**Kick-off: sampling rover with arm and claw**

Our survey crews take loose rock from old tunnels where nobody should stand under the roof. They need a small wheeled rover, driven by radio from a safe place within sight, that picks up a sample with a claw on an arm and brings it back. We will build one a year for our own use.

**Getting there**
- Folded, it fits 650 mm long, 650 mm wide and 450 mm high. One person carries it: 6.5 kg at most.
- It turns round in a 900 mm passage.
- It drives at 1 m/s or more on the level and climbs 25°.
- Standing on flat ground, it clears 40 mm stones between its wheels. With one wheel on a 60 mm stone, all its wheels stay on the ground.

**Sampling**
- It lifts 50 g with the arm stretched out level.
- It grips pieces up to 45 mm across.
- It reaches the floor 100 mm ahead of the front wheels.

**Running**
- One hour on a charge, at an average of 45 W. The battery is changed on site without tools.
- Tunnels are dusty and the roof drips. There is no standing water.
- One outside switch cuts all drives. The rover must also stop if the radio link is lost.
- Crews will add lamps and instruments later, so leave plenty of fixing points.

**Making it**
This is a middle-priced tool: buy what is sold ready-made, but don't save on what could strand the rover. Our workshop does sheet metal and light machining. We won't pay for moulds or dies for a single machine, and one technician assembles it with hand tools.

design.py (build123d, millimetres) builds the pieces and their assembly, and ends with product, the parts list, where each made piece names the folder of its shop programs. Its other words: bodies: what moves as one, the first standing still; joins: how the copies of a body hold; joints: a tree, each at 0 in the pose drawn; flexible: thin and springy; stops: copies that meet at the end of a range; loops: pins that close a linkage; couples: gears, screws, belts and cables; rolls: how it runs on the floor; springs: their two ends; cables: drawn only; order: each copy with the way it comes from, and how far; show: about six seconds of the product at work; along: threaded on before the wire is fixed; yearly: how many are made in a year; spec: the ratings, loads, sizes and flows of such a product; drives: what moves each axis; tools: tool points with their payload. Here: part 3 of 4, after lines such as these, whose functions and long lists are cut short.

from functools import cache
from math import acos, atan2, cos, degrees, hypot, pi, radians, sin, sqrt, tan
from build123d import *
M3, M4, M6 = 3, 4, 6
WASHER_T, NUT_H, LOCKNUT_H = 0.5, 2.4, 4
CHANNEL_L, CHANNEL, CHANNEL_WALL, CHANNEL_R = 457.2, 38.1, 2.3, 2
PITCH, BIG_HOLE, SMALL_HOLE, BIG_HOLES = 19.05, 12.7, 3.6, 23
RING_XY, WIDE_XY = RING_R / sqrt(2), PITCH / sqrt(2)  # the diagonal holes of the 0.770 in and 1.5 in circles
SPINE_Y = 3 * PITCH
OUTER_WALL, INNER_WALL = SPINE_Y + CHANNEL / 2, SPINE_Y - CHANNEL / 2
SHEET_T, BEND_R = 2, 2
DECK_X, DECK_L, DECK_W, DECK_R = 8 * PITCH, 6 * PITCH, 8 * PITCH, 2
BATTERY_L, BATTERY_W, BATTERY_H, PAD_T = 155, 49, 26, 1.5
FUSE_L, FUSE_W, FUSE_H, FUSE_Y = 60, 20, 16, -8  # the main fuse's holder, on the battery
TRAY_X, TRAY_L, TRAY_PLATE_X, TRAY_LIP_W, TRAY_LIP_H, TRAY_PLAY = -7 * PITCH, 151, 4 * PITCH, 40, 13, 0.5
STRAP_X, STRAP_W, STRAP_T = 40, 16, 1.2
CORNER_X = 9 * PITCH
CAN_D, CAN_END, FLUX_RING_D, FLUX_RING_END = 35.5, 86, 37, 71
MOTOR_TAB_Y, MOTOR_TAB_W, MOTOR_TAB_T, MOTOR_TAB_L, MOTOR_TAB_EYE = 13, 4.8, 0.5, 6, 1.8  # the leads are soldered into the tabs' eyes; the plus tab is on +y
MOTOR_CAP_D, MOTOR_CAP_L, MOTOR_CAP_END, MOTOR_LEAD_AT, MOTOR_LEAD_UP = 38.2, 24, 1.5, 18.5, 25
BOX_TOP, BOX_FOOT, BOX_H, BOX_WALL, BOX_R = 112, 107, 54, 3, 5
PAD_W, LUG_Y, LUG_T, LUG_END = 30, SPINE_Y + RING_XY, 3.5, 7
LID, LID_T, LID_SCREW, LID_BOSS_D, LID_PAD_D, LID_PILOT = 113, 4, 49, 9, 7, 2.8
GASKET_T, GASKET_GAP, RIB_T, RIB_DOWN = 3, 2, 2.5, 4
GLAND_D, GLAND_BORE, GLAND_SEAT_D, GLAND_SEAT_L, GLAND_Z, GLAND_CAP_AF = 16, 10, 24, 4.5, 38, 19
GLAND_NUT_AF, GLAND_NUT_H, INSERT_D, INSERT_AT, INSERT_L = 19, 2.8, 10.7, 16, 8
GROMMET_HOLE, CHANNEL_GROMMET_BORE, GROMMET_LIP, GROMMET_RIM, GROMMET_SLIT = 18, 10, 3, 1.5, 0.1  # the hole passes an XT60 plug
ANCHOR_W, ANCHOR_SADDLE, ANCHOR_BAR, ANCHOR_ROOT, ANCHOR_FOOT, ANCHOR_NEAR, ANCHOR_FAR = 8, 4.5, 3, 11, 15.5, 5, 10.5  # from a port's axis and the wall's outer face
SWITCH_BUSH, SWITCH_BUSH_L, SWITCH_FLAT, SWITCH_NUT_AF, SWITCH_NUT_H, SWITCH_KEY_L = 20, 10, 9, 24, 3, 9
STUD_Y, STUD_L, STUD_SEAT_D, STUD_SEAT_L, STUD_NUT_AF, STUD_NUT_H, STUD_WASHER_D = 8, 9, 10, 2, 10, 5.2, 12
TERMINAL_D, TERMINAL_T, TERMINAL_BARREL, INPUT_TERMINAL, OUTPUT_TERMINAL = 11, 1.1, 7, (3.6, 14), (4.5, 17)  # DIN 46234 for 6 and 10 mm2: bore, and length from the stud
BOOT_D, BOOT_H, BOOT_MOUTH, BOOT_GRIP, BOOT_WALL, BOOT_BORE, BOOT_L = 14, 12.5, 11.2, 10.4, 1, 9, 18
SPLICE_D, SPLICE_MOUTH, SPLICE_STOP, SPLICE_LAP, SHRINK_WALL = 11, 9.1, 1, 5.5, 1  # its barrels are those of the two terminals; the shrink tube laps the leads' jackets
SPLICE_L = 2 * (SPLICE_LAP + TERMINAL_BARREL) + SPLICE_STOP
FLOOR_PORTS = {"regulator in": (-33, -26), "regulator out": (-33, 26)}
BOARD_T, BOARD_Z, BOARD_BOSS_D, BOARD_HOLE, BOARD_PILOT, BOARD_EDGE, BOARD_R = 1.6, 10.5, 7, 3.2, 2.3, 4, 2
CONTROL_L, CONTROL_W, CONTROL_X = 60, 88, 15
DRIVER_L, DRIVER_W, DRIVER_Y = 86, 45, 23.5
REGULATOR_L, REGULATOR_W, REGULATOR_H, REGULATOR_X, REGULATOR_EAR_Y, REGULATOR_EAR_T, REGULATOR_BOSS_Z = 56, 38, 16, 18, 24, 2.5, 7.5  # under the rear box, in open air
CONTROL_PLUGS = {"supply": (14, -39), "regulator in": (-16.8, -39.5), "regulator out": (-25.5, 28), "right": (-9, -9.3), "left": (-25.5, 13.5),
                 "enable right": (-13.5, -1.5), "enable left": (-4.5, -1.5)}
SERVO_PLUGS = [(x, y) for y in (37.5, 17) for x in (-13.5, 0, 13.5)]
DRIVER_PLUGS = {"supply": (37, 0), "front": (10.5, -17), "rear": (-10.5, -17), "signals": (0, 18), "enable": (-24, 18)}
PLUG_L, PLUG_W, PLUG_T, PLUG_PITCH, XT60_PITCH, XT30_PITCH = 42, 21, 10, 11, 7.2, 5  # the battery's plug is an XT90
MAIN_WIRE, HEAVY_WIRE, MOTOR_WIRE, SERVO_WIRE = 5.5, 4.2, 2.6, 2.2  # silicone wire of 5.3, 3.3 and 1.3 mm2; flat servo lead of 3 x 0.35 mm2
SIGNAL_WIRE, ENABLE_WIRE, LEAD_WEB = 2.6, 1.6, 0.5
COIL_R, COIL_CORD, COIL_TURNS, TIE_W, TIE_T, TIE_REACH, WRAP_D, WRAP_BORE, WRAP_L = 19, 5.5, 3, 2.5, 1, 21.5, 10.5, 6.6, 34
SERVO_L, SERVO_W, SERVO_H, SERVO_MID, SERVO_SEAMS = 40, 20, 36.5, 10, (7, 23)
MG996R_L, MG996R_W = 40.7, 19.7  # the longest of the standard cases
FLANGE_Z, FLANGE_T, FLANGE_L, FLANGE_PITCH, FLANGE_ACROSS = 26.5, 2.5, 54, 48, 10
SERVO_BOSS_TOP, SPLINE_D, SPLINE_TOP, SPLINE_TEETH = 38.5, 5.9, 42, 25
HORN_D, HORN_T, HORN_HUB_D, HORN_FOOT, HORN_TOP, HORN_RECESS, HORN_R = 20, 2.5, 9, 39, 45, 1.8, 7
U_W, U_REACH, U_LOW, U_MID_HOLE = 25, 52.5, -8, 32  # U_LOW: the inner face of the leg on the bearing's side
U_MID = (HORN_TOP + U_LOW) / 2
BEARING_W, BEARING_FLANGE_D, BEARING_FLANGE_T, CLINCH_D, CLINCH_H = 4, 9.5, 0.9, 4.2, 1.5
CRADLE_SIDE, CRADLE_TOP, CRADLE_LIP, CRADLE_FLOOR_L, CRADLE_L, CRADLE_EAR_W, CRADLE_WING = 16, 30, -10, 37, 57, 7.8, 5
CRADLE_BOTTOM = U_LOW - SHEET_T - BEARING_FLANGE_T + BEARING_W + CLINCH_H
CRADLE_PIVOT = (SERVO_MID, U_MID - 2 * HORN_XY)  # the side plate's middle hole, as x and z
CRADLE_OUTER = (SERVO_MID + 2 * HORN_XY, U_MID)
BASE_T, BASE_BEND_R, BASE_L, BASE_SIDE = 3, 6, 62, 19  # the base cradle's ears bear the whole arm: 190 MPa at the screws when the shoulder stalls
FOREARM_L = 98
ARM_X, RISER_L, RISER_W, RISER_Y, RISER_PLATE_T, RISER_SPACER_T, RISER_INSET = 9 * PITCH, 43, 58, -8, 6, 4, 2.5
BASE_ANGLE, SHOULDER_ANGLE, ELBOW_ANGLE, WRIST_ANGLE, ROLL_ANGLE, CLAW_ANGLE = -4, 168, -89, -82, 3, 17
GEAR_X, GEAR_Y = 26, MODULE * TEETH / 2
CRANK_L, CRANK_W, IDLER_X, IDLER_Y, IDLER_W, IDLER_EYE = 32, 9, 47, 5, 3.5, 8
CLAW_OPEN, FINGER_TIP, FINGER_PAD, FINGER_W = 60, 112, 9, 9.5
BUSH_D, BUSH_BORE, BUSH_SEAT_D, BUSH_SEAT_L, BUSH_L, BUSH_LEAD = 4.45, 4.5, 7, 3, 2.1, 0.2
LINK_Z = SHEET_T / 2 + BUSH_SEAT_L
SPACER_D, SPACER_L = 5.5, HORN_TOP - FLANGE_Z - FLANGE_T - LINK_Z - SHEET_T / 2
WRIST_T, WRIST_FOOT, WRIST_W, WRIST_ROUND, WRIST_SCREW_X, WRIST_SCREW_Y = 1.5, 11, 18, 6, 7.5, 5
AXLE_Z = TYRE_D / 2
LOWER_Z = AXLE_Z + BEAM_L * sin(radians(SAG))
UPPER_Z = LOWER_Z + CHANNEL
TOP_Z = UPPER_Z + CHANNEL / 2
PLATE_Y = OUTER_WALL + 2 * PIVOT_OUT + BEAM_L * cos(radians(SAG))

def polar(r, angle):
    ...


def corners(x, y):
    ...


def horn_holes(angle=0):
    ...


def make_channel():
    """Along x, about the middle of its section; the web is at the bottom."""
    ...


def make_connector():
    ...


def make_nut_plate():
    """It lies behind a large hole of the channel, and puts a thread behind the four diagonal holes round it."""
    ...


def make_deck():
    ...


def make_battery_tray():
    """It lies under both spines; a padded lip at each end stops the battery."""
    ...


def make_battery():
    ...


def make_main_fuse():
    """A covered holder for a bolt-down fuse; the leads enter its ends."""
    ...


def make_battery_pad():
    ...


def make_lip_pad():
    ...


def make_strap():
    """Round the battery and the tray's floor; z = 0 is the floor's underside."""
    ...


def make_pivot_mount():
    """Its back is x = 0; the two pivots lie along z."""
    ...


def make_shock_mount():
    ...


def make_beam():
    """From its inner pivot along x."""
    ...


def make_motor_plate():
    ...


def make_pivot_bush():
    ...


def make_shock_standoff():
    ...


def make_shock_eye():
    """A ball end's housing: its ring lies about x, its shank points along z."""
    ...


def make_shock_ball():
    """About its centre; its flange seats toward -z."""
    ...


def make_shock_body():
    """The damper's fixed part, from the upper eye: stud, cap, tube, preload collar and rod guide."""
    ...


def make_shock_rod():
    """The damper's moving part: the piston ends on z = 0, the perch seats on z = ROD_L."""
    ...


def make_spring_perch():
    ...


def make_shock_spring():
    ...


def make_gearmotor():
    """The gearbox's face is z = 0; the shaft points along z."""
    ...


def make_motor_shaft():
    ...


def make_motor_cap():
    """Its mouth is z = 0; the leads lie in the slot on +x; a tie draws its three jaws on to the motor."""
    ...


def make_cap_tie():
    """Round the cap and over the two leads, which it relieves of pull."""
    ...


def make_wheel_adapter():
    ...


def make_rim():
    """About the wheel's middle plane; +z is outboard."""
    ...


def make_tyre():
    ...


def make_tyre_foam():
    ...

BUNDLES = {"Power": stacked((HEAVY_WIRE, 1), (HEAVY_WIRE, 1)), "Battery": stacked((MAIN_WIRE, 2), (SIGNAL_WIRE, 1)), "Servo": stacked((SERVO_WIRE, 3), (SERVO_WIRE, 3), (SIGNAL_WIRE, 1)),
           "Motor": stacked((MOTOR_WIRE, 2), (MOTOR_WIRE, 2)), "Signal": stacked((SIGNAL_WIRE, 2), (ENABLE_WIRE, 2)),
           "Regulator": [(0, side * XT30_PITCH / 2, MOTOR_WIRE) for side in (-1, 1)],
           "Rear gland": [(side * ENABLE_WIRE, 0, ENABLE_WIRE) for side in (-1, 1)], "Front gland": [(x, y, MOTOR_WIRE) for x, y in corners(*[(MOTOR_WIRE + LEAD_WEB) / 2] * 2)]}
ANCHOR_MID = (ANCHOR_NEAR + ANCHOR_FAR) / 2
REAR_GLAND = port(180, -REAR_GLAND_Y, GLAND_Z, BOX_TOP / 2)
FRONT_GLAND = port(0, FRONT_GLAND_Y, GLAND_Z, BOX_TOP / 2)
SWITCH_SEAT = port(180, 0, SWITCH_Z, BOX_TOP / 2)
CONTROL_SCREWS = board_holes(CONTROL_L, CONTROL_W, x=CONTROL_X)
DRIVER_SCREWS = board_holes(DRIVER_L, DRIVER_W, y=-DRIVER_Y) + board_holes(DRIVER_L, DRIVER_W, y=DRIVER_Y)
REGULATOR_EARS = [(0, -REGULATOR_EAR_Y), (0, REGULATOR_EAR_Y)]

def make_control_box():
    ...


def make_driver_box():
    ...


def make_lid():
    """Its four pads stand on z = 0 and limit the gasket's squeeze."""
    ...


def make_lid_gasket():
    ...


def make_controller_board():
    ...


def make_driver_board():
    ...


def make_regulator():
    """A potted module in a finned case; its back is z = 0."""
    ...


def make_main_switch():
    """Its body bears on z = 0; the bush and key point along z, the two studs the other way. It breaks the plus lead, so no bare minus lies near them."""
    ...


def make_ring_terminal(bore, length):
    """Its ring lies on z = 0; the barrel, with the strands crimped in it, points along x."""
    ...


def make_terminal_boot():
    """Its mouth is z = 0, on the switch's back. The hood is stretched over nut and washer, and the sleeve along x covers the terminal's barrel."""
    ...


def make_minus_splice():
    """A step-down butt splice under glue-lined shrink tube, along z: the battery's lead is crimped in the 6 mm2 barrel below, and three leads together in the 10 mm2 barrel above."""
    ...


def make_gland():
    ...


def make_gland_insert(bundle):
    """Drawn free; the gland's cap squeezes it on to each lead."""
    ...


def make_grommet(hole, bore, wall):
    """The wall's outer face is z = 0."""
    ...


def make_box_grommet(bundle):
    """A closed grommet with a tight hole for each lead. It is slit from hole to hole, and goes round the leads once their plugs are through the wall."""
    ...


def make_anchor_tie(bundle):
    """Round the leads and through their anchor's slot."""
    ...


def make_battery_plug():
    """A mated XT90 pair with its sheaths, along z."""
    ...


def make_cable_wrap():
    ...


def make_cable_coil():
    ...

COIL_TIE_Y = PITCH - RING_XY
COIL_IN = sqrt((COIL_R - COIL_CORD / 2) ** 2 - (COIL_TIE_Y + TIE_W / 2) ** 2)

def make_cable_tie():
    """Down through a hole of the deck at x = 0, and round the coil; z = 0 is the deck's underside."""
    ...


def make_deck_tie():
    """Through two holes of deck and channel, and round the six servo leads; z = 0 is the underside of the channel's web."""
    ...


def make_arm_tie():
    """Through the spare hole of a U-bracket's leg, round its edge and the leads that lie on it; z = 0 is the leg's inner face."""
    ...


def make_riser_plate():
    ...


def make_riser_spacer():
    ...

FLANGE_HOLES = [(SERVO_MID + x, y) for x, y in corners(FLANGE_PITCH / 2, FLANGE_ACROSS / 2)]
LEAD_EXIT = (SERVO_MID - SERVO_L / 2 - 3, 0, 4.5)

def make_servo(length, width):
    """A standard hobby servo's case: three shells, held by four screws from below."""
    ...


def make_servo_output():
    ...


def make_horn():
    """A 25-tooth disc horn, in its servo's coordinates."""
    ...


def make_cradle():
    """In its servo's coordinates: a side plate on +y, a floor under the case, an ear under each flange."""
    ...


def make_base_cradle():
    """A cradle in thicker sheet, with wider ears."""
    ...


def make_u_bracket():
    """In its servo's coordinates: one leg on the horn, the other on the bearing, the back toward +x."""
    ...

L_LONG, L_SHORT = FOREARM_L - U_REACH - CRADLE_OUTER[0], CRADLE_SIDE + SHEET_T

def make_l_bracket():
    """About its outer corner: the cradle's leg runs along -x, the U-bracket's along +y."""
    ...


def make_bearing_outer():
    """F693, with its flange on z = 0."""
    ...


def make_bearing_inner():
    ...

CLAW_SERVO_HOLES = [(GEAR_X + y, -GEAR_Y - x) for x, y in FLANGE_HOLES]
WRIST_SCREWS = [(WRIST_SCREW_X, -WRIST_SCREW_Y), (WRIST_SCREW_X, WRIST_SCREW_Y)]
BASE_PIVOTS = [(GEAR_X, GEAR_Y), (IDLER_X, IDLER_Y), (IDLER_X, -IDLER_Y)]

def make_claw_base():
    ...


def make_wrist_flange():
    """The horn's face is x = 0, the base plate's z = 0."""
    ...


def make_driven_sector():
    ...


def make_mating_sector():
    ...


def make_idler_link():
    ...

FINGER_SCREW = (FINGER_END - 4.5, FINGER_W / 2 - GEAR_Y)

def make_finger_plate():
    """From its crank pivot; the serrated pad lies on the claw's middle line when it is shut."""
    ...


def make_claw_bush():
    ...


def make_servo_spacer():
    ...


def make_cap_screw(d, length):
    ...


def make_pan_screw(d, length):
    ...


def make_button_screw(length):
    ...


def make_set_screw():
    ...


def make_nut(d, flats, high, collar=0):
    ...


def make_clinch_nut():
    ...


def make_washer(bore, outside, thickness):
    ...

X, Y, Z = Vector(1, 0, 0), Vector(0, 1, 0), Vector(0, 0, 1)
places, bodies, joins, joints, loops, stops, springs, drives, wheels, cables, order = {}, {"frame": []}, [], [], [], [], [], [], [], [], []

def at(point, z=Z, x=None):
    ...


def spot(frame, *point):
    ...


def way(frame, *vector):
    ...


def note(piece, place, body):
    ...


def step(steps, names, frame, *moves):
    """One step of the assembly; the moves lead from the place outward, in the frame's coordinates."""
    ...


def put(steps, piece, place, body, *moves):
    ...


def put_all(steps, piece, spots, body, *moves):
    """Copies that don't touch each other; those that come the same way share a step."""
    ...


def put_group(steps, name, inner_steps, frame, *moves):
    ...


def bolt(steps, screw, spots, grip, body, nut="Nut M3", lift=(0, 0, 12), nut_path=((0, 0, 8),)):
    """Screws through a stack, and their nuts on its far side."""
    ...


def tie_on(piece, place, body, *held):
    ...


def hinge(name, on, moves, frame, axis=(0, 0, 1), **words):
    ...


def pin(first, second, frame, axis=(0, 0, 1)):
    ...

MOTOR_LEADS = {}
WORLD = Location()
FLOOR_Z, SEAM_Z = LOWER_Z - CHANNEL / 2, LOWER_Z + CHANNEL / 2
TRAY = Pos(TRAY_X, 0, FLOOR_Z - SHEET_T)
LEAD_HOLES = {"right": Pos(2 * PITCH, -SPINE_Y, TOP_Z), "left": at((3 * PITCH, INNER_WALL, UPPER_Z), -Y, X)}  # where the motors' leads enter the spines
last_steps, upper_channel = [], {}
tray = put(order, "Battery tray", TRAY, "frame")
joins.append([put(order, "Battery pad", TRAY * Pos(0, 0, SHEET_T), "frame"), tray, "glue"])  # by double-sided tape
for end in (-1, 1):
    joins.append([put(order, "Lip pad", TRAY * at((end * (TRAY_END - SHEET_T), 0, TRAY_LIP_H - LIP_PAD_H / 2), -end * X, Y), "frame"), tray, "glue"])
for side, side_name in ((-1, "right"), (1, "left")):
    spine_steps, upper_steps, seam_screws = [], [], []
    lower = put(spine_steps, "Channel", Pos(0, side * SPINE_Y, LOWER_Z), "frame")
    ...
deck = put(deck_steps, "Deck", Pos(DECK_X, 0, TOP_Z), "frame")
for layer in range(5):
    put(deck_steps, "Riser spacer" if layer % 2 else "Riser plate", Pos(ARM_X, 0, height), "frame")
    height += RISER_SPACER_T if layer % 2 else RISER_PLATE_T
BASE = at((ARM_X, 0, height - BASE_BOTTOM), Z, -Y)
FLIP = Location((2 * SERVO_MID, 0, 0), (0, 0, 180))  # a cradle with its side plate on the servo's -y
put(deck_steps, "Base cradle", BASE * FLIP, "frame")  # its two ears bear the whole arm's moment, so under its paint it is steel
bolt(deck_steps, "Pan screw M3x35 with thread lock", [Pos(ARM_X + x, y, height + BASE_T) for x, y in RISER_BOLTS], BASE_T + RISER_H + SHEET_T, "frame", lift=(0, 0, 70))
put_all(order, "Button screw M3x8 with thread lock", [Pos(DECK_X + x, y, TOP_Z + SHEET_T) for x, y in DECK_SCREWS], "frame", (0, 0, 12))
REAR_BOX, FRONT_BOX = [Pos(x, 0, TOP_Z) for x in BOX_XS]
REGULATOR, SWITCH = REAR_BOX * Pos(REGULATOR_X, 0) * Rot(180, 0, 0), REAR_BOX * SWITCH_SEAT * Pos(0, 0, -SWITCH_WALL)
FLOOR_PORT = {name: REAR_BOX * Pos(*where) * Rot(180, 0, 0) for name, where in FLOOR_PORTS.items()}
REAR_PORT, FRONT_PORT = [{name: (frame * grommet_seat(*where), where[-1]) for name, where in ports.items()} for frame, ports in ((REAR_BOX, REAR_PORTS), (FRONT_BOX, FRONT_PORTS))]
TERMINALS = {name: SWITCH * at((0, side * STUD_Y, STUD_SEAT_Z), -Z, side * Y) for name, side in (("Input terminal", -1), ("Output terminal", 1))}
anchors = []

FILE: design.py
for piece, frame, gland, insert, ports in (("Control box", REAR_BOX, REAR_GLAND, "Rear gland insert", REAR_PORT), ("Driver box", FRONT_BOX, FRONT_GLAND, "Front gland insert", FRONT_PORT)):
    box_steps, gland_steps = [], []
    shell, holder = put(box_steps, piece, frame, "frame"), put(gland_steps, "Cable gland", frame * gland, "frame")
    joins.append([put(gland_steps, insert, frame * gland * Pos(0, 0, INSERT_AT), "frame"), holder, "press"])
    put_group(box_steps, f"{piece.lower()} gland", gland_steps, frame * gland, (0, 0, 30))
    put(box_steps, "Gland nut", frame * gland * Pos(0, 0, -GLAND_SEAT_L) * Rot(180, 0, 0), "frame", (0, 0, 12), way((frame * gland * Rot(180, 0, 0)).inverse(), 0, 0, 40))
    for hole, bundle in [*ports.values(), *[(hole, "Regulator") for hole in FLOOR_PORT.values() if piece == "Control box"]]:
        joins.append([put(box_steps, f"{bundle} grommet", hole, "frame"), shell, "snap"])
    anchors += [(hole, bundle, shell) for name, (hole, bundle) in ports.items() if name != "link"]
    if piece == "Control box":
        switch_steps = []  # the switch is wired on the bench, and goes in with its leads on
        put(switch_steps, "Main switch", SWITCH, "frame")
        for terminal, seat in TERMINALS.items():
            put(switch_steps, terminal, seat, "frame")
            put(switch_steps, "Spring washer M6", seat * Pos(0, 0, TERMINAL_T), "frame")
            nut = put(switch_steps, "Nut M6", seat * Pos(0, 0, TERMINAL_T + WASHER_T), "frame")
            joins.append([note("Terminal boot", seat * Pos(0, 0, -STUD_SEAT_L), "frame"), nut, "press"])
        switch_steps += [{"put": [f"Terminal boot-{k}"], "in_place": "opened"} for k in (1, 2)]
        put_group(box_steps, "wired switch", switch_steps, SWITCH, (0, 0, -26), (-50, 0, 0))
        put(box_steps, "Switch nut", frame * SWITCH_SEAT, "frame", (0, 0, 25))
        put(box_steps, "Servo regulator", REGULATOR, "frame")
        put_all(box_steps, "Board screw", [REGULATOR * Pos(x, y, REGULATOR_EAR_T) for x, y in REGULATOR_EARS], "frame")
        put(box_steps, "Controller board", frame * Pos(CONTROL_X, 0, BOARD_Z), "frame", (0, 0, 2), (0, -2, 0), (0, 0, 70))
    else:
        put(box_steps, "Driver board", frame * Pos(0, DRIVER_Y, BOARD_Z), "frame", (0, 0, 2), (0, -5, 0), (0, 0, 70))
        put(box_steps, "Driver board", frame * Pos(0, -DRIVER_Y, BOARD_Z), "frame", (0, 0, 70))
    screws = CONTROL_SCREWS if piece == "Control box" else DRIVER_SCREWS
    put_all(box_steps, "Board screw", [frame * Pos(x, y, BOARD_Z + BOARD_T) for x, y in screws], "frame", (0, 0, 70))
    put_group(order, piece.lower(), box_steps, WORLD, (0, 0, 90))
    lugs = [frame * Pos(0, s * LUG_Y, LUG_T) for s in (-1, 1)]
    put_all(order, "Washer M3", lugs, "frame", (0, 0, 10))
    put_all(order, "Pan screw M3x10 with thread lock", [lug_top * Pos(0, 0, WASHER_T) for lug_top in lugs], "frame", (0, 0, 15))
order += last_steps

# ---------------------------------------------------------------- arm
SHOULDER = Location(BASE.position, (0, 0, BASE_ANGLE)) * at((*CRADLE_PIVOT, HORN_TOP + CRADLE_SIDE), -Y, -X)
UPPER_ARM = SHOULDER * Rot(0, 0, SHOULDER_ANGLE - 180)
UPPER_END = UPPER_ARM * Pos(2 * U_REACH, 0, 0)
ELBOW = UPPER_END * Rot(0, 0, ELBOW_ANGLE)
FOREARM_END = ELBOW * Pos(FOREARM_L, 0, 0)
WRIST = FOREARM_END * Rot(0, 0, WRIST_ANGLE)
ROLL = WRIST * at((CRADLE_OUTER[0] - CRADLE_PIVOT[1], -2 * CRADLE_SIDE, U_MID + SERVO_MID), X, -Z)
ROLL_HORN = ROLL * Rot(0, 0, ROLL_ANGLE)
CLAW = ROLL_HORN * at((0, 0, HORN_TOP), Y, Z)
CLAW_SERVO = CLAW * at((GEAR_X, -GEAR_Y, LINK_Z - HORN_TOP), Z, -Y)
SERVOS = {"Servo": (1.08, 350), "Base servo": (2, 400), "Elbow servo": (2, 400), "Shoulder servo": (3.9, 330)}  # N m at stall and degrees a second, on 6 V


def servo(steps, joint, frame, turned, on, moves, side, span, piece="Servo", ear=SHEET_T, screw="Pan screw M3x8 with thread lock"):
    """A servo goes sideways into its cradle, and takes its horn; turned: how the horn lies. The claw's is centred by its horn before it is screwed down."""
    case, output, (peak, speed) = note(piece, frame, on), note(f"{piece} output", turned, moves), SERVOS[piece]
    step(steps, [case, output], frame, (0, -side * 40, 0) if side else (0, 0, -30))
    if side:
        bolt(steps, screw, [frame * Pos(x, y, FLANGE_Z + FLANGE_T) for x, y in FLANGE_HOLES], FLANGE_T + ear, on, lift=(0, 0, 25), nut_path=[(0, 0, 5), (0, side * 40, 0)])
    put(steps, "Horn", turned, moves, (0, 0, 15))
    if not side:
        put_all(steps, "Pan screw M3x6 with thread lock", [frame * Pos(x, y, FLANGE_Z) * Rot(180, 0, 0) for x, y in FLANGE_HOLES], on, (0, 0, 10))
    put(steps, "Button screw M3x6 with thread lock", turned * Pos(0, 0, HORN_TOP - HORN_RECESS), moves, (0, 0, 15))
    hinge(joint, on, moves, frame * Pos(0, 0, HORN_TOP), range=span)
    drives.append({"joint": joint, "by": [case, output], "rated": round(peak / 3, 2), "peak": peak, "speed": speed})  # sold with its stall torque only; a third is taken as lasting


def horn_screws(steps, turned, body, grip=SHEET_T, holes=range(4)):
    put_all(steps, "Pan screw M3x5 with thread lock", [turned * Pos(*horn_holes()[k], HORN_TOP + grip) for k in holes], body, (0, 0, 12))


def pitch_cradle(steps, frame, side, body):
    """A cradle with the nut that takes its joint's pivot screw."""
    cradle = put(steps, "Cradle", frame if side > 0 else frame * FLIP, body)
    joins.append([put(steps, "Clinch nut M3", frame * Pos(0, 0, CRADLE_BOTTOM) * Rot(180, 0, 0), body), cradle, "press"])


def fork(steps, frame, body, held, *moves):
    """A U-bracket with its bearing; held: the body that it takes between its legs."""
    bracket, seat = put(steps, "U bracket", frame, body, *moves), frame * Pos(0, 0, U_LOW - SHEET_T - BEARING_FLANGE_T)
    rings = [note("Bearing outer ring", seat, body), note("Bearing inner ring", seat, held)]
    step(steps, rings, seat, (0, 0, -15))
    joins.append([rings[0], bracket, "press"])


def close_joint(steps, turned, link, held):
    horn_screws(steps, turned, link)
    put(steps, "Pan screw M3x8 with thread lock", turned * Pos(0, 0, U_LOW - SHEET_T - BEARING_FLANGE_T) * Rot(180, 0, 0), held, (0, 0, 15))


def back_screws(steps, frame, body):
    """The nuts come in from the side, and the screws from between the legs."""
    spots = [frame * at((U_REACH - SHEET_T, y, U_MID + z), -X, Y) for y, z in horn_holes()]
    for place in spots:
        put(steps, "Nut M3", place * Pos(0, 0, -2 * SHEET_T) * Rot(180, 0, 0), body, (-40, 0, 0))
    put_all(steps, "Pan screw M3x8 with thread lock", spots, body, (0, 0, 12))


def side_screws(steps, frame, body):
    """Through a cradle's side plate; head and nut both stay clear of the servos."""
    spots = [frame * at((CRADLE_OUTER[0] + x, -CRADLE_SIDE - SHEET_T, U_MID + z), -Y, X) for x, z in horn_holes(45)]
    put_all(steps, "Washer M3", spots, body, (0, 0, 12))
    bolt(steps, "Pan screw M3x8 with thread lock", [place * Pos(0, 0, WASHER_T) for place in spots], WASHER_T + 2 * SHEET_T, body)


HALF_TURN = Rot(0, 0, 180)
turret_horn = BASE * Rot(0, 0, 45 + BASE_ANGLE)
servo(order, "base", BASE, turret_horn, "frame", "turret", -1, [-90 - BASE_ANGLE, 90 - BASE_ANGLE], "Base servo", BASE_T, "Pan screw M3x10 with thread lock")
steps = []
pitch_cradle(steps, SHOULDER, 1, "turret")
put_group(order, "shoulder cradle", steps, WORLD, (0, 0, 30))
horn_screws(order, turret_horn, "turret")
servo(order, "shoulder", SHOULDER, UPPER_ARM, "turret", "upper arm", 1, [-10 - SHOULDER_ANGLE, 170 - SHOULDER_ANGLE], "Shoulder servo")

steps = []
fork(steps, UPPER_ARM, "upper arm", "turret")
fork(steps, UPPER_END * HALF_TURN, "upper arm", "forearm", (-30, 0, 0))
back_screws(steps, UPPER_ARM, "upper arm")
put_group(order, "upper arm links", steps, UPPER_ARM, (70, 0, 0))
close_joint(order, UPPER_ARM, "upper arm", "turret")

steps = []
pitch_cradle(steps, ELBOW, -1, "forearm")
put(steps, "L bracket", ELBOW * Pos(FOREARM_L - U_REACH, -L_SHORT, U_MID), "forearm", (30, 0, 0))
side_screws(steps, ELBOW, "forearm")
fork(steps, FOREARM_END * HALF_TURN, "forearm", "wrist", (-30, 0, 0))
back_screws(steps, FOREARM_END * HALF_TURN, "forearm")
servo(steps, "elbow", ELBOW, UPPER_END, "forearm", "upper arm", -1, [-90 - ELBOW_ANGLE, 90 - ELBOW_ANGLE], "Elbow servo")
joints[-1].update(on="upper arm", moves="forearm")  # here the case turns and the horn stands
put_group(order, "forearm links", steps, ELBOW, (50, 0, 0))
close_joint(order, UPPER_END, "upper arm", "forearm")

steps = []
pitch_cradle(steps, WRIST, -1, "wrist")
put(steps, "Cradle", ROLL, "wrist", (0, -30, 0))
side_screws(steps, WRIST, "wrist")
servo(steps, "wrist pitch", WRIST, FOREARM_END, "wrist", "forearm", -1, [-90 - WRIST_ANGLE, 90 - WRIST_ANGLE])
joints[-1].update(on="forearm", moves="wrist")
servo(steps, "wrist roll", ROLL, ROLL_HORN, "wrist", "claw", 1, [-90 - ROLL_ANGLE, 90 - ROLL_ANGLE])
put_group(order, "wrist unit", steps, WRIST, (50, 0, 0))
close_joint(order, FOREARM_END, "forearm", "wrist")

# ---------------------------------------------------------------- claw
for roll, hole in ((0, 1), (180, 3)):
    put(order, "Wrist flange", CLAW * Rot(roll, 0, 0) * Pos(0, 0, SHEET_T / 2), "claw", (30, 0, 0))
    horn_screws(order, ROLL_HORN, "claw", WRIST_T, [hole])


def claw_pivot(steps, frame, body, plates):
    """A screw clamps the bush to the plates below; the link turns on the bush, and is kept flat between its seat and a washer."""
    put(steps, "Washer M3", frame * Pos(0, 0, LINK_Z + BUSH_L), body, (0, 0, 10))
    bolt(steps, "Pan screw M3x16", [frame * Pos(0, 0, LINK_Z + BUSH_L + WASHER_T)], WASHER_T + BUSH_L + BUSH_SEAT_L + plates * SHEET_T, body, "Locknut M3", (0, 0, 20), [(0, 0, 12)])


steps, sectors = [], []
put(steps, "Claw base", CLAW, "claw")
put_all(steps, "Servo spacer", [CLAW * Pos(x, y, -SHEET_T / 2 - SPACER_L) for x, y in CLAW_SERVO_HOLES], "claw", (0, 0, -15))
put_all(steps, "Pan screw M3x6 with thread lock", [CLAW * Pos(x, y, SHEET_T / 2) for x, y in CLAW_SERVO_HOLES], "claw", (0, 0, 15))
claw_horn = CLAW_SERVO * Rot(0, 0, 90 - CLAW_ANGLE)
servo(steps, "claw", CLAW_SERVO, claw_horn, "claw", "driven sector", 0, [CLAW_ANGLE - CLAW_OPEN, CLAW_ANGLE])
put_all(steps, "Claw bush", [CLAW * Pos(x, y, SHEET_T / 2) for x, y in BASE_PIVOTS], "claw")
for side, name, crank in ((-1, "right", "driven sector"), (1, "left", "mating sector")):
    finger, idler, swing = f"{name} finger", f"{name} idler", Rot(0, 0, side * CLAW_ANGLE)
    hub, root = CLAW * Pos(GEAR_X, side * GEAR_Y) * swing, CLAW * Pos(IDLER_X, side * IDLER_Y) * swing
    knuckle, tip = [frame * Pos(CRANK_L, 0) * swing.inverse() for frame in (hub, root)]
    sectors.append(put(steps, crank.capitalize(), hub * Pos(0, 0, LINK_Z), crank))
    if side < 0:
        put_all(steps, "Washer M3", [hub * Pos(x, 0, LINK_Z + SHEET_T) for x in (-HORN_R, HORN_R)], crank)
        horn_screws(steps, claw_horn, crank, SHEET_T + WASHER_T, [0, 2])
    else:
        claw_pivot(steps, hub, "claw", 1)
        hinge("mating sector", "claw", crank, hub * Pos(0, 0, LINK_Z))
    put(steps, "Idler link", root * Pos(0, 0, LINK_Z), idler)
    claw_pivot(steps, root, "claw", 1)
    put_all(steps, "Claw bush", [frame * Pos(0, 0, SHEET_T / 2) for frame in (knuckle, tip)], finger, (0, 0, -15))
    for z in (0, -SHEET_T):
        put(steps, "Finger plate", knuckle * Pos(0, 0, z) * Rot(90 - 90 * side, 0, 0) * Pos(0, 0, -SHEET_T / 2), finger, (0, 0, -15 * side))
    claw_pivot(steps, knuckle, finger, 2)
    claw_pivot(steps, tip, finger, 2)
    bolt(steps, "Pan screw M3x8 with thread lock", [knuckle * Pos(FINGER_SCREW[0], side * FINGER_SCREW[1], SHEET_T / 2)], 2 * SHEET_T, finger)
    hinge(f"{name} knuckle", crank, finger, knuckle * Pos(0, 0, LINK_Z))
    hinge(f"{name} idler", "claw", idler, root * Pos(0, 0, LINK_Z))
    pin(idler, finger, tip * Pos(0, 0, LINK_Z))
put_group(order, "claw unit", steps, CLAW, (40, 0, 0))
bolt(order, "Pan screw M3x8 with thread lock", [CLAW * Pos(x, y, SHEET_T / 2 + WRIST_T) for x, y in WRIST_SCREWS], SHEET_T + 2 * WRIST_T, "claw")

# ---------------------------------------------------------------- wiring in the boxes, and lids
SPLICE = REAR_BOX * at((-11, 16, 46), (0.4, -1, 0), Z)
put(order, "Minus splice", SPLICE, "frame", (30, 0, 0))
for hole, bundle, shell in anchors:
    tie_on(f"{bundle} tie", hole * Pos(0, 0, -ANCHOR_MID), "frame", shell)
for frame in (REAR_BOX, FRONT_BOX):
    put(order, "Lid gasket", frame * Pos(0, 0, BOX_H - (GASKET_T - GASKET_GAP) / 2), "frame")
    put(order, "Lid", frame * Pos(0, 0, BOX_H), "frame")
    put_all(order, "Lid screw", [frame * Pos(x, y, BOX_H + GASKET_GAP + LID_T) for x, y in corners(LID_SCREW, LID_SCREW)], "frame")

# ---------------------------------------------------------------- battery; it goes in from the rear, between the spines and over the tray's lip
BATTERY = TRAY * Pos(0, 0, SHEET_T + PAD_T)
FUSE, steps = BATTERY * Pos(0, FUSE_Y, BATTERY_H), []
battery = put(steps, "Battery", BATTERY, "frame")
joins.append([put(steps, "Main fuse", FUSE, "frame"), battery, "glue"])  # by double-sided tape
put_group(order, "battery unit", steps, WORLD, (0, 0, TRAY_LIP_H - SHEET_T), (-190, 0, 0))
for x in (-STRAP_X, STRAP_X):
    strap = note("Battery strap", TRAY * Pos(x, 0, 0), "frame")
    order.append({"put": [strap], "in_place": "tied"})
    joins += [[strap, battery, "tie"], [strap, tray, "tie"]]  # closed by hook and loop

# ---------------------------------------------------------------- cables
RED, PINK, DARK, GREEN, WHITE, ORANGE = "#b8301c rubber", "#c83c54 rubber", "black rubber", "#1c6c3c rubber", "white rubber", "#c8501c rubber"


def cable(d, finish, *stations):
    """A station is (body, point) or (body, point, heading); without a heading the cable runs smoothly from its neighbours."""
    points = [Vector(*s[1]) for s in stations]
    legs = [(b - a).normalized() for a, b in zip(points, points[1:])]
    heads = [Vector(*s[2]) if len(s) > 2 else before + after for s, before, after in zip(stations, legs[:1] + legs, legs + legs[-1:])]
    cables.append({"d": d, "finish": finish, "through": [[s[0], [round(v, 2) for v in p], [round(v, 3) for v in h.normalized()]] for s, p, h in zip(stations, points, heads)]})


def free(*points, shift=(0, 0, 0)):
    return [("frame", tuple(Vector(*p) + Vector(*shift))) for p in points]


def through(frame, u, v, start, end, body="frame"):
    """Straight along the frame's z."""
    return [(body, spot(frame, u, v, z), way(frame, 0, 0, end - start)) for z in (start, end)]

def plugged(board_place, plug, heading, dx=0, dy=0):
    return ("frame", spot(board_place, plug[0] + dx, plug[1] + dy, BOARD_T), (0, 0, heading))


def tied(link, x, strand, body):
    """Along a U-bracket's bearing leg, under the tie at x."""
    return [(body, spot(link, x + run, -(strand + 1) * (SERVO_WIRE + 0.2), U_LOW - SHEET_T - SERVO_WIRE / 2), way(link, 1, 0, 0)) for run in (-TIE_W, TIE_W)]


CONTROL, DRIVER = places["Controller board"][0], dict(zip(("left", "right"), places["Driver board"]))
rear, front, pack = lambda *p: spot(REAR_BOX, *p), lambda *p: spot(FRONT_BOX, *p), lambda *p: spot(BATTERY, *p)


def leaving(where, k, start=-ANCHOR_FAR, end=GROMMET_RIM):
    """A bundle's lead, over its anchor and out through its hole in the grommet."""
    hole, bundle = where
    return through(hole, *BUNDLES[bundle][k][:2], start, end)


def entering(where, k):
    return leaving(where, k, GROMMET_RIM, -ANCHOR_FAR)


def led(frame, point, *heading):
    return ("frame", frame(*point), heading)


def crimped(terminal, length, heading, y=0, z=0):
    """A lead's end in a terminal's barrel, and its way through the boot's sleeve."""
    seat, middle = TERMINALS[terminal], BOOT_BORE / 2 + BOOT_WALL - STUD_SEAT_L
    return [("frame", spot(seat, x, y, middle + z), way(seat, heading, 0, 0)) for x in (length, BOOT_L)[::heading]]


PLUG = at(rear(-69, 10, 62), (0.2, 1, 0), (0.5, -0.1, 0.9))
order.append({"put": [note("Battery plug", PLUG, "frame")], "path": [[-20, 0, 20]]})
cable(MAIN_WIRE, RED, ("frame", pack(BATTERY_L / 2, 20, 16), X), ("frame", pack(BATTERY_L / 2 + 17, 6, 25), (0, -28, 18)), ("frame", pack(BATTERY_L / 2, FUSE_Y, 34), -X), ("frame", spot(FUSE, FUSE_L / 2, 0, FUSE_H / 2), -X))
STRANDS = {name: polar(0.58 * HEAVY_WIRE, angle) for name, angle in (("controller", -30), ("left", 90), ("right", 210))}  # three leads side by side in one barrel
for pole, finish in ((1, RED), (-1, DARK)):
    off, gap, k = pole * PLUG_PITCH / 2, pole * (MAIN_WIRE / 2 + 0.1), int(pole > 0)
    first = [("frame", spot(FUSE, -FUSE_L / 2, 0, FUSE_H / 2), -X), ("frame", pack(-66, -12, 36), (-1, -0.2, 0.2))] if pole > 0 else [
        ("frame", pack(BATTERY_L / 2, 8, 15), X), ("frame", pack(BATTERY_L / 2 + 17, -7, 23), (0, -2, 1)), ("frame", pack(BATTERY_L / 2, -22, 31), -X), ("frame", pack(-62, -22, 32), -X)]
    cable(MAIN_WIRE, finish, *first, ("frame", rear(-64, -19 + off, -16 + gap), (-0.6, -0.4, 1)), ("frame", rear(-74 + gap, -27 - gap, 14), (-0.2, -0.3, 1)), ("frame", rear(-76 + gap, -27 - off, 44 + gap), (0.1, 0.3, 1)),
          ("frame", spot(PLUG, off, 0, -PLUG_L / 2), way(PLUG, 0, 0, 1)))
    inside = crimped("Input terminal", INPUT_TERMINAL[1], -1) if pole > 0 else through(SPLICE, 0, 0, 0, SPLICE_LAP)
    cable(MAIN_WIRE, finish, ("frame", spot(PLUG, off, 0, PLUG_L / 2), way(PLUG, 0, 0, 1)), ("frame", rear(-64 + gap, 58 - gap, 53 + off), (0.15, 1, -0.6)), ("frame", rear(-43.5, 75 - gap, 40 + gap / 2), (1, 0, -0.3)),
          *entering(REAR_PORT["battery"], k), *inside)

    off, gap = pole * XT60_PITCH / 2, pole * (HEAVY_WIRE / 2 + 0.1)
    start = {name: crimped("Output terminal", OUTPUT_TERMINAL[1], 1, -u, v) if pole > 0 else through(SPLICE, -u, -v, SPLICE_L - SPLICE_LAP, SPLICE_L) for name, (u, v) in STRANDS.items()}
    x, y = CONTROL_X + CONTROL_PLUGS["supply"][0] - off, CONTROL_PLUGS["supply"][1]
    over = [led(rear, (-13, y, 34), 1, 0, 0.35), led(rear, (x - 13, y, 48), 1, 0, 0)] if pole > 0 else [led(rear, (x - 12, y + 6, 50), 1, -0.8, 0)]
    cable(HEAVY_WIRE, finish, *start["controller"], *over, led(rear, (x, y, 35), 0, 0, -1), plugged(CONTROL, CONTROL_PLUGS["supply"], -1, -off))
    over = [led(rear, (-8, -37, 42), 1, 0.1, 0.4), led(rear, (16, -14, 43), 1, 1.2, -0.1)] if pole > 0 else [led(rear, (16, -19, 38), 1, 0.1, -0.3)]
    cable(HEAVY_WIRE, finish, *start["left"], *over, *leaving(REAR_PORT["link"], k, end=0), *leaving(FRONT_PORT["link"], k, 0, -ANCHOR_FAR),
          led(front, (DRIVER_PLUGS["supply"][0] - 13, DRIVER_Y + off - 3, 48), 1, 0.4, 0), led(front, (DRIVER_PLUGS["supply"][0], DRIVER_Y + off, 35), 0, 0, -1), plugged(DRIVER["left"], DRIVER_PLUGS["supply"], -1, 0, off))
    over = [] if pole > 0 else [led(rear, (-16, -26, 49), -1, -0.1, 0)]
    x, y = DRIVER_PLUGS["supply"][0], off - DRIVER_Y
    cable(HEAVY_WIRE, DARK, *start["right"], *over, *leaving(REAR_PORT["power"], k),
          *free(rear(-72, -47, 24), rear(-52, -66, 14), rear(0, -66, 14), rear(42, -79, 8), (-92, -84, UPPER_Z), (-58, -83, LOWER_Z + 11), (-32, -84, UPPER_Z), (-16, -80, TOP_Z + 4),
                front(54, -68, 14), front(72, -50, 26), shift=(0, 0.7 * gap, 0.7 * gap)),
          *entering(FRONT_PORT["power"], k), led(front, (x - 14, -41 - gap, 34 + gap), -1, -0.3, 0.1), led(front, (x - 31 - 1.5 * gap, -33 + gap / 2, 42 + gap), -0.1, 1, 0.8), led(front, (x - 13, y, 50), 1, 0.2, 0), led(front, (x, y, 37), 0, 0, -1),
          plugged(DRIVER["right"], DRIVER_PLUGS["supply"], -1, 0, off))

    for plug, s in (("regulator in", -1), ("regulator out", 1)):
        (x, y), gap = FLOOR_PORTS[plug], pole * XT30_PITCH / 2
        dx, dy = (0, gap) if s > 0 else (gap, 0)
        over = led(rear, (-20, 28 + gap, 25), -1, 0, 0) if s > 0 else led(rear, (-13, -36 + gap, 27 + gap / 2), -1, 0.4, 0)
        cable(MOTOR_WIRE, finish, plugged(CONTROL, CONTROL_PLUGS[plug], 1, dx, dy), over,
              ("frame", rear(x, y + gap, 10), -Z), ("frame", rear(x, y + gap, -GROMMET_RIM), -Z), ("frame", rear(REGULATOR_X - REGULATOR_L / 2, s * 13 + gap, -10), X))

for k, side in enumerate(("right", "left")):
    exit_port, arch = (REAR_PORT["battery"], [rear(-22, 76, 52), rear(4, 86, 65), rear(42, 86, 55)]) if k else (REAR_PORT["servos"], [rear(36, 76, 49), rear(56, 84, 56)])
    inside = [led(rear, (-10.5, 15, 27), 0, 0.3, 1), led(rear, (-23, 27, 43), -0.5, 1, 0.3)] if k else [led(rear, (8, -8, 25), 0.6, 0.4, 1), led(rear, (22, 14, 44), 0.4, 1, 0.3)]
    cable(SIGNAL_WIRE, GREEN, plugged(CONTROL, CONTROL_PLUGS[side], 1), *inside, *leaving(exit_port, -1), *free(*arch, front(-38 - 3 * k, 78, 43 - 3 * k)),
          *entering(FRONT_PORT["signals"], 1 - k), *free(front(-14, 33, 36) if k else front(-14, 12, 33)), plugged(DRIVER[side], DRIVER_PLUGS["signals"], -1))
    gap = 1.8 * k - 0.9
    inside = [led(rear, (-8, 4 + 2 * gap, 26), -1, 0.6, 0.1), led(rear, (-17, 21 + gap, 26), -0.4, 1, 0.1), led(rear, (-32, 33 + gap, 31 - gap), -1, 0, 0.3)]
    cable(ENABLE_WIRE, WHITE, plugged(CONTROL, CONTROL_PLUGS[f"enable {side}"], 1), *inside, *leaving((REAR_BOX * REAR_GLAND, "Rear gland"), k, end=26),
          *free(rear(-90, 46, 36), rear(-72, 84, 38), rear(-36, 88, 54), rear(4, 90, 44), front(-42, 80, 34), shift=(0, 0, -gap)),
          *entering(FRONT_PORT["signals"], 2 + k), *free(front(-28, 33, 36) if k else front(-29, 12, 35)), plugged(DRIVER[side], DRIVER_PLUGS["enable"], -1))

for name, (frame, end, carrier, cap) in MOTOR_LEADS.items():
    which, side = name.split()
    ahead, y, mouth, lie = 1 if which == "front" else -1, SPINE_Y * (1 if side == "left" else -1), PLATE_Y - FLUX_RING_END, (FLUX_RING_D + MOTOR_WIRE) / 2
    for pole, finish in ((1, PINK), (-1, DARK)):
        a, b, near = MOTOR_WIRE / 2 * pole, MOTOR_WIRE / 2 * ahead, -end * pole  # near: 1 if its tab is the one next to the cap's slot
        start, k = [plugged(DRIVER[side], DRIVER_PLUGS[which], 1, pole * XT30_PITCH / 2)], int(ahead > 0)
        if side == "right":
            start += [*free(front(16 + 8 * ahead, -16 - 3 * ahead, 32 + a)), *leaving(FRONT_PORT["motors"], k if pole < 0 else 3 - k), *free(front(84, -18, 36 + 3 * ahead + a), front(93 + 2 * b, -42, 24 + a))]
            start += through(LEAD_HOLES[side], 1.5 * b, 1.5 * a, 3, -5)
        else:
            start += [*free(front(16 + 12 * ahead, 8 + 4 * ahead, 35 + a)), *leaving((FRONT_BOX * FRONT_GLAND, "Front gland"), 1 + k if pole < 0 else 3 * k, end=26), *free(front(98 + a, 8 + b, 20), front(101 + a, 12 + b, -8))]
            start += through(LEAD_HOLES[side], 1.5 * b, -1.5 * a, 3, -5)
        terminal, out = spot(places["Gearmotor"][list(MOTOR_LEADS).index(name)], 0, pole * MOTOR_TAB_Y, -FLUX_RING_END - MOTOR_LEAD_AT), near * MOTOR_WIRE / 2
        cable(MOTOR_WIRE, finish, *start, ("frame", (2.5 * PITCH + 32 * ahead, y + a, SEAM_Z + 4), (ahead, 0, -0.2)), ("frame", (ahead * (CORNER_X - 18), y + a, LOWER_Z + a), (ahead, 0, 0)),
              *through(frame * at((0, OUTER_WALL, LOWER_Z), Y, X), end * out, 0, -5, 4),
              *[(carrier, spot(frame, end * (x + 1.3 * out), mouth + along, AXLE_Z + up)) for x, along, up in ((15, -16, 45), (20, 10, 36), (21, 20, 21))],
              *through(cap, lie, a, -3, MOTOR_LEAD_AT - 6, carrier), (carrier, terminal, way(cap, -1, -0.35 * end * (near + 1), 0)))

# The servo leads are tied to the deck, twice to the upper arm and once to the forearm
# From tie to tie, and on to its servo, each lead hangs free and is longer than the joints between can stretch it.
WRAP = at(front(88, 50, 29), (1, -0.15, -0.7), Y)
order.append({"put": [note("Cable wrap", WRAP, "frame")], "in_place": "wound"})
DECK_TIE = at((ARM_X, SPINE_Y - PITCH / 2, TOP_Z - CHANNEL_WALL), Z, Y)
tie_on("Deck tie", DECK_TIE, "frame", upper_channel["left"])
for k, (link, x, body) in enumerate(((UPPER_ARM, U_MID_HOLE, "upper arm"), (UPPER_END, -U_MID_HOLE, "upper arm"), (FOREARM_END, -U_MID_HOLE, "forearm")), 1):
    tie_on("Arm tie", link * at((x, 0, U_LOW), -Z, -Y), body, f"U bracket-{k}")
SLACK = [(204, 42, TOP_Z + 20), (244, 26, TOP_Z + 30)]


def up_the_arm(strand, to_wrist=True):
    """It bows out past each joint's pivot screw."""
    side = -strand * (SERVO_WIRE + 0.2)
    route = [("turret", (217, 22 + side, 254 - side)), ("turret", spot(SHOULDER, 0, side, -25), way(UPPER_ARM, 1, -0.3, 0)), *tied(UPPER_ARM, U_MID_HOLE, strand, "upper arm"), *tied(UPPER_END, -U_MID_HOLE, strand, "upper arm")]
    if to_wrist:
        route += [("upper arm", spot(UPPER_END, 4 + side, 4 + side, -32), way(UPPER_END, 1, -0.6, 0)), *tied(FOREARM_END, -U_MID_HOLE, strand, "forearm")]
    return route


SERVO_LEADS = [
    ("frame", BASE, [("frame", (186, 44, TOP_Z + 22)), ("frame", (175, 30, TOP_Z + 37))]),
    ("turret", SHOULDER, [*free(SLACK[0], (238, 20, TOP_Z + 38)), ("turret", (222, 6, 246))]),
    ("forearm", ELBOW, [*free((204, 45, TOP_Z + 23), (234, 26, TOP_Z + 42)), *up_the_arm(0, False), ("upper arm", (88, 38, 268)), ("upper arm", (76, 28, 248)), ("forearm", (73, 12, 256))]),
    ("wrist", WRIST, [*free(*SLACK, (266, 22, 166), (284, 20, 150), (286, 22, 170), (250, 24, 208)), *up_the_arm(1), ("forearm", (92, 33, 362)), ("forearm", (70, 20, 368)), ("forearm", (56, 11, 388))]),
    ("wrist", ROLL, [*free(*SLACK, (268, 19, 163), (287, 17, 148), (289, 19, 171), (253, 21, 208)), *up_the_arm(2), ("forearm", (110, 34, 366)), ("wrist", (124, 30, 350)), ("wrist", (126, 14, 322)), ("wrist", (146, -4, 306)),
                     ("wrist", (146, -24, 314)), ("wrist", (120, -42, 340))]),
    ("claw", CLAW_SERVO, [*free(*SLACK, (266, 28, 160), (283, 30, 134), (295, 30, 154), (259, 22, 208)), *up_the_arm(3), ("forearm", (104, 40, 372)), ("wrist", (122, 54, 362)), ("wrist", (130, 48, 330)), ("wrist", (130, 24, 311)), ("wrist", (152, 14, 299)),
                          ("claw", (174, 4, 297))]),
]
for k, (body, frame, route) in enumerate(SERVO_LEADS):
    u, v = polar(SERVO_WIRE, 60 * k)
    x, y = SERVO_PLUGS[k]
    spare = [] if k else free((69, 56, 196), (54, 60, 216), (37, 62, 229), (32, 60, 217), (48, 56, 199))  # the base servo's spare length
    under_tie = ("frame", spot(DECK_TIE, PITCH / 4 + 1.2 * v, 0, CHANNEL_WALL + SHEET_T + SERVO_WIRE * (1.5 if u > 0 else 0.5)), X)
    over = [led(rear, (CONTROL_X + 0.6 * x + 6, 30, 37 + 3 * (y < 30)), 13.5 - x, 0 if y > 30 else 14, 3)] if x <= 0 or y < 30 else []
    cable(SERVO_WIRE, ORANGE, plugged(CONTROL, SERVO_PLUGS[k], 1), led(rear, (CONTROL_X + x, y, 27), 0, 0, 1), *over, *leaving(REAR_PORT["servos"], (2, 1, 0, 3, 4, 5)[k]),
          *free(rear(48, 74, 33), front(-34, 86, 26), front(-4, 86, 42), front(22, 76, 57), front(54, 64, 48), shift=(0, v, -1.5 * u)), *through(WRAP, v, u, -WRAP_L / 2, WRAP_L / 2), *spare,
          *free((90, 44, TOP_Z + 10), (140, 48, TOP_Z + 12), shift=(0, v, u)), under_tie, *route, (body, spot(frame, *LEAD_EXIT), way(frame, 1, 0, 0)))

COIL_TIES = [Pos(DECK_X + 2 * PITCH + RING_XY, side * COIL_TIE_Y, TOP_Z) for side in (-1, 1)]
coil = put(order, "Cable coil", COIL_TIES[0] * at((TIE_REACH - TIE_T / 2 + 0.3, COIL_TIE_Y, -COIL_IN), X, Y), "frame")
for place in COIL_TIES:
    tie_on("Cable tie", place, "frame", coil, deck)

if __name__ == "__main__":
    assembly = Compound(children=[
        *[place * make_channel() for place in places["Channel"]],  # Channel
        *[place * make_connector() for place in places["Connector"]],  # Connector
        *[place * make_nut_plate() for place in places["Nut plate"]],  # Nut plate
        *[place * make_deck() for place in places["Deck"]],  # Deck
        *[place * make_battery_tray() for place in places["Battery tray"]],  # Battery tray
        *[place * make_battery() for place in places["Battery"]],  # Battery
        *[place * make_main_fuse() for place in places["Main fuse"]],  # Main fuse
        *[place * make_battery_pad() for place in places["Battery pad"]],  # Battery pad
        *[place * make_lip_pad() for place in places["Lip pad"]],  # Lip pad
        *[place * make_pivot_mount() for place in places["Pivot mount"]],  # Pivot mount
        *[place * make_shock_mount() for place in places["Shock mount"]],  # Shock mount
        *[place * make_beam() for place in places["Beam"]],  # Beam
        *[place * make_pivot_bush() for place in places["Pivot bush"]],  # Pivot bush
        *[place * make_motor_plate() for place in places["Motor plate"]],  # Motor plate
        *[place * make_shock_standoff() for place in places["Shock standoff"]],  # Shock standoff
        *[place * make_shock_ball() for place in places["Shock ball"]],  # Shock ball
        *[place * make_shock_eye() for place in places["Shock eye"]],  # Shock eye
        *[place * make_shock_body() for place in places["Shock body"]],  # Shock body
        *[place * make_shock_rod() for place in places["Shock rod"]],  # Shock rod
        *[place * make_spring_perch() for place in places["Spring perch"]],  # Spring perch
        *[place * make_shock_spring() for place in places["Shock spring"]],  # Shock spring
        *[place * make_gearmotor() for place in places["Gearmotor"]],  # Gearmotor
        *[place * make_motor_cap() for place in places["Motor cap"]],  # Motor cap
        *[place * make_cap_tie() for place in places["Cap tie"]],  # Cap tie
        *[place * make_wheel_adapter() for place in places["Wheel adapter"]],  # Wheel adapter
        *[place * make_rim() for place in places["Rim"]],  # Rim
        *[place * make_tyre() for place in places["Tyre"]],  # Tyre
        *[place * make_tyre_foam() for place in places["Tyre foam"]],  # Tyre foam
        *[place * make_control_box() for place in places["Control box"]],  # Control box
        *[place * make_driver_box() for place in places["Driver box"]],  # Driver box
        *[place * make_lid() for place in places["Lid"]],  # Lid
        *[place * make_lid_gasket() for place in places["Lid gasket"]],  # Lid gasket
        *[place * make_controller_board() for place in places["Controller board"]],  # Controller board
        *[place * make_driver_board() for place in places["Driver board"]],  # Driver board
        *[place * make_main_switch() for place in places["Main switch"]],  # Main switch
        *[place * make_ring_terminal(*INPUT_TERMINAL) for place in places["Input terminal"]],  # Input terminal
        *[place * make_ring_terminal(*OUTPUT_TERMINAL) for place in places["Output terminal"]],  # Output terminal
        *[place * make_terminal_boot() for place in places["Terminal boot"]],  # Terminal boot
        *[place * make_minus_splice() for place in places["Minus splice"]],  # Minus splice
        *[place * make_box_grommet("Power") for place in places["Power grommet"]],  # Power grommet
        *[place * make_box_grommet("Battery") for place in places["Battery grommet"]],  # Battery grommet
        *[place * make_box_grommet("Servo") for place in places["Servo grommet"]],  # Servo grommet
        *[place * make_box_grommet("Motor") for place in places["Motor grommet"]],  # Motor grommet
        *[place * make_box_grommet("Signal") for place in places["Signal grommet"]],  # Signal grommet
        *[place * make_box_grommet("Regulator") for place in places["Regulator grommet"]],  # Regulator grommet
        *[place * make_anchor_tie("Power") for place in places["Power tie"]],  # Power tie
        *[place * make_anchor_tie("Battery") for place in places["Battery tie"]],  # Battery tie
        *[place * make_anchor_tie("Servo") for place in places["Servo tie"]],  # Servo tie
        *[place * make_anchor_tie("Motor") for place in places["Motor tie"]],  # Motor tie
        *[place * make_anchor_tie("Signal") for place in places["Signal tie"]],  # Signal tie
        *[place * make_gland_insert("Rear gland") for place in places["Rear gland insert"]],  # Rear gland insert
        *[place * make_gland_insert("Front gland") for place in places["Front gland insert"]],  # Front gland insert
        *[place * make_grommet(BIG_HOLE, CHANNEL_GROMMET_BORE, CHANNEL_WALL) for place in places["Channel grommet"]],  # Channel grommet
        *[place * make_riser_plate() for place in places["Riser plate"]],  # Riser plate
        *[place * make_riser_spacer() for place in places["Riser spacer"]],  # Riser spacer
        *[place * make_servo(MG996R_L, MG996R_W) for place in places["Servo"]],  # Servo
        *[place * make_servo_output() for place in places["Servo output"]],  # Servo output
        *[place * make_horn() for place in places["Horn"]],  # Horn
        *[place * make_cradle() for place in places["Cradle"]],  # Cradle
        *[place * make_base_cradle() for place in places["Base cradle"]],  # Base cradle
        *[place * make_u_bracket() for place in places["U bracket"]],  # U bracket
        *[place * make_l_bracket() for place in places["L bracket"]],  # L bracket
        *[place * make_wrist_flange() for place in places["Wrist flange"]],  # Wrist flange
        *[place * make_claw_base() for place in places["Claw base"]],  # Claw base
        *[place * make_driven_sector() for place in places["Driven sector"]],  # Driven sector
        *[place * make_mating_sector() for place in places["Mating sector"]],  # Mating sector
        *[place * make_idler_link() for place in places["Idler link"]],  # Idler link
        *[place * make_finger_plate() for place in places["Finger plate"]],  # Finger plate
        *[place * make_claw_bush() for place in places["Claw bush"]],  # Claw bush
        *[place * make_servo_spacer() for place in places["Servo spacer"]],  # Servo spacer
        *[place * make_battery_plug() for place in places["Battery plug"]],  # Battery plug
        *[place * make_cable_wrap() for place in places["Cable wrap"]],  # Cable wrap
        *[place * make_cable_coil() for place in places["Cable coil"]],  # Cable coil
        *[place * make_cable_tie() for place in places["Cable tie"]],  # Cable tie
        *[place * make_deck_tie() for place in places["Deck tie"]],  # Deck tie
        *[place * make_arm_tie() for place in places["Arm tie"]],  # Arm tie
        *[place * make_strap() for place in places["Battery strap"]],  # Battery strap
        *[place * make_motor_shaft() for place in places["Gearmotor shaft"]],  # Gearmotor shaft
        *[place * make_regulator() for place in places["Servo regulator"]],  # Servo regulator
        *[place * make_gland() for place in places["Cable gland"]],  # Cable gland
        *[place * make_servo(SERVO_L, SERVO_W) for place in places["Shoulder servo"]],  # Shoulder servo
        *[place * make_servo_output() for place in places["Shoulder servo output"]],  # Shoulder servo output
        *[place * make_servo(SERVO_L, SERVO_W) for place in places["Elbow servo"]],  # Elbow servo
        *[place * make_servo_output() for place in places["Elbow servo output"]],  # Elbow servo output
        *[place * make_servo(SERVO_L, SERVO_W) for place in places["Base servo"]],  # Base servo
        *[place * make_servo_output() for place in places["Base servo output"]],  # Base servo output
        *[place * make_bearing_outer() for place in places["Bearing outer ring"]],  # Bearing outer ring
        *[place * make_bearing_inner() for place in places["Bearing inner ring"]],  # Bearing inner ring
        *[place * make_cap_screw(M3, 6) for place in places["Cap screw M3x6 with thread lock"]],  # Cap screw M3x6 with thread lock
        *[place * make_cap_screw(M3, 8) for place in places["Cap screw M3x8 with thread lock"]],  # Cap screw M3x8 with thread lock
        *[place * make_cap_screw(M3, 12) for place in places["Cap screw M3x12 with thread lock"]],  # Cap screw M3x12 with thread lock
        *[place * make_cap_screw(M3, 20) for place in places["Cap screw M3x20"]],  # Cap screw M3x20
        *[place * make_cap_screw(M3, 25) for place in places["Cap screw M3x25"]],  # Cap screw M3x25
        *[place * make_pan_screw(M3, 5) for place in places["Pan screw M3x5 with thread lock"]],  # Pan screw M3x5 with thread lock
        *[place * make_pan_screw(M3, 6) for place in places["Pan screw M3x6 with thread lock"]],  # Pan screw M3x6 with thread lock
        *[place * make_pan_screw(M3, 8) for place in places["Pan screw M3x8 with thread lock"]],  # Pan screw M3x8 with thread lock
        *[place * make_pan_screw(M3, 10) for place in places["Pan screw M3x10 with thread lock"]],  # Pan screw M3x10 with thread lock
        *[place * make_pan_screw(M3, 16) for place in places["Pan screw M3x16"]],  # Pan screw M3x16
        *[place * make_pan_screw(M3, 35) for place in places["Pan screw M3x35 with thread lock"]],  # Pan screw M3x35 with thread lock
        *[place * make_button_screw(6) for place in places["Button screw M3x6 with thread lock"]],  # Button screw M3x6 with thread lock
        *[place * make_button_screw(8) for place in places["Button screw M3x8 with thread lock"]],  # Button screw M3x8 with thread lock
        *[place * make_cap_screw(M4, 12) for place in places["Cap screw M4x12 with thread lock"]],  # Cap screw M4x12 with thread lock
        *[place * make_set_screw() for place in places["Set screw M4x5 with thread lock"]],  # Set screw M4x5 with thread lock
        *[place * make_pan_screw(3.5, 16) for place in places["Lid screw"]],  # Lid screw
        *[place * make_pan_screw(2.9, 9.5) for place in places["Board screw"]],  # Board screw
        *[place * make_nut(M3, 5.5, NUT_H) for place in places["Nut M3"]],  # Nut M3
        *[place * make_nut(M3, 5.5, NUT_H, LOCKNUT_H - NUT_H) for place in places["Locknut M3"]],  # Locknut M3
        *[place * make_nut(M6, STUD_NUT_AF, STUD_NUT_H) for place in places["Nut M6"]],  # Nut M6
        *[place * make_nut(SWITCH_BUSH, SWITCH_NUT_AF, SWITCH_NUT_H) for place in places["Switch nut"]],  # Switch nut
        *[place * make_nut(GLAND_D, GLAND_NUT_AF, GLAND_NUT_H) for place in places["Gland nut"]],  # Gland nut
        *[place * make_clinch_nut() for place in places["Clinch nut M3"]],  # Clinch nut M3
        *[place * make_washer(3.2, 7, WASHER_T) for place in places["Washer M3"]],  # Washer M3
        *[place * make_washer(4.3, 9, 0.8) for place in places["Washer M4"]],  # Washer M4
        *[place * make_washer(6.4, STUD_WASHER_D, WASHER_T) for place in places["Spring washer M6"]],  # Spring washer M6
    ])


def made(name, material, finish, **words):
    return {name: {"folder": name.lower().replace(" ", "_"), "material": material, "finish": finish, **words}}


def bought(name, what, **words):
    return {name: {"bought": what, **words}}


def thread(male, d, pitch, start, end, x=0, y=0):
    return {"male": male, "d": d, "pitch": pitch, "from": [x, y, start], "to": [x, y, end]}


def servo_unit(name, what, grams, shaft="steel"):
    return {**bought(name, what, finish="black plastic", material="PA6-GF30", grams=grams),
            **bought(f"{name} output", what, finish=shaft.split()[0], material=shaft, grams=2, threads=[thread(False, M3, 0.5, SPLINE_TOP, SPLINE_TOP - 7)])}


PLATE, SHEET, BRIGHT, BLACK = "aluminium 6061-T6", "aluminium 5052-H32", "aluminium", "black paint"
GEARMOTOR = "brushed DC motor 12 V with 32 mm planetary gearhead 27:1, 313 rpm, 2.9 N m and 20 A at stall, with suppression capacitors"
DAMPER = "oil-filled model-car shock absorber with preload collar, filled and sealed, 77 to 114 mm between eyes"
DS3218 = "DS3218 hobby servo with potentiometer, steel gears and two ball bearings, 6 V 2.5 A, 2 N m at stall"
BALL_END = "ball end M3 with 6.8 mm hollow ball"
BEARING = "flanged ball bearing F693ZZ 3x8x4"
STANDARDS = {"Cap": "ISO4762", "Pan": "ISO7045", "Button": "ISO7380", "Set": "ISO4026"}
SCREWS = [name.split() for name in places if name.split()[0] in STANDARDS and name.split()[1] == "screw"]  # each has a locking patch or a locknut

product = {
    "name": "Four-wheel sampling rover with servo arm and claw",

    "yearly": 1,
    "pieces": {
        **bought("Channel", "aluminium pattern channel 1.5 x 1.5 x 18 in, 0.770 in hole pattern", finish=BRIGHT, material="aluminium 6063-T6", grams=207),
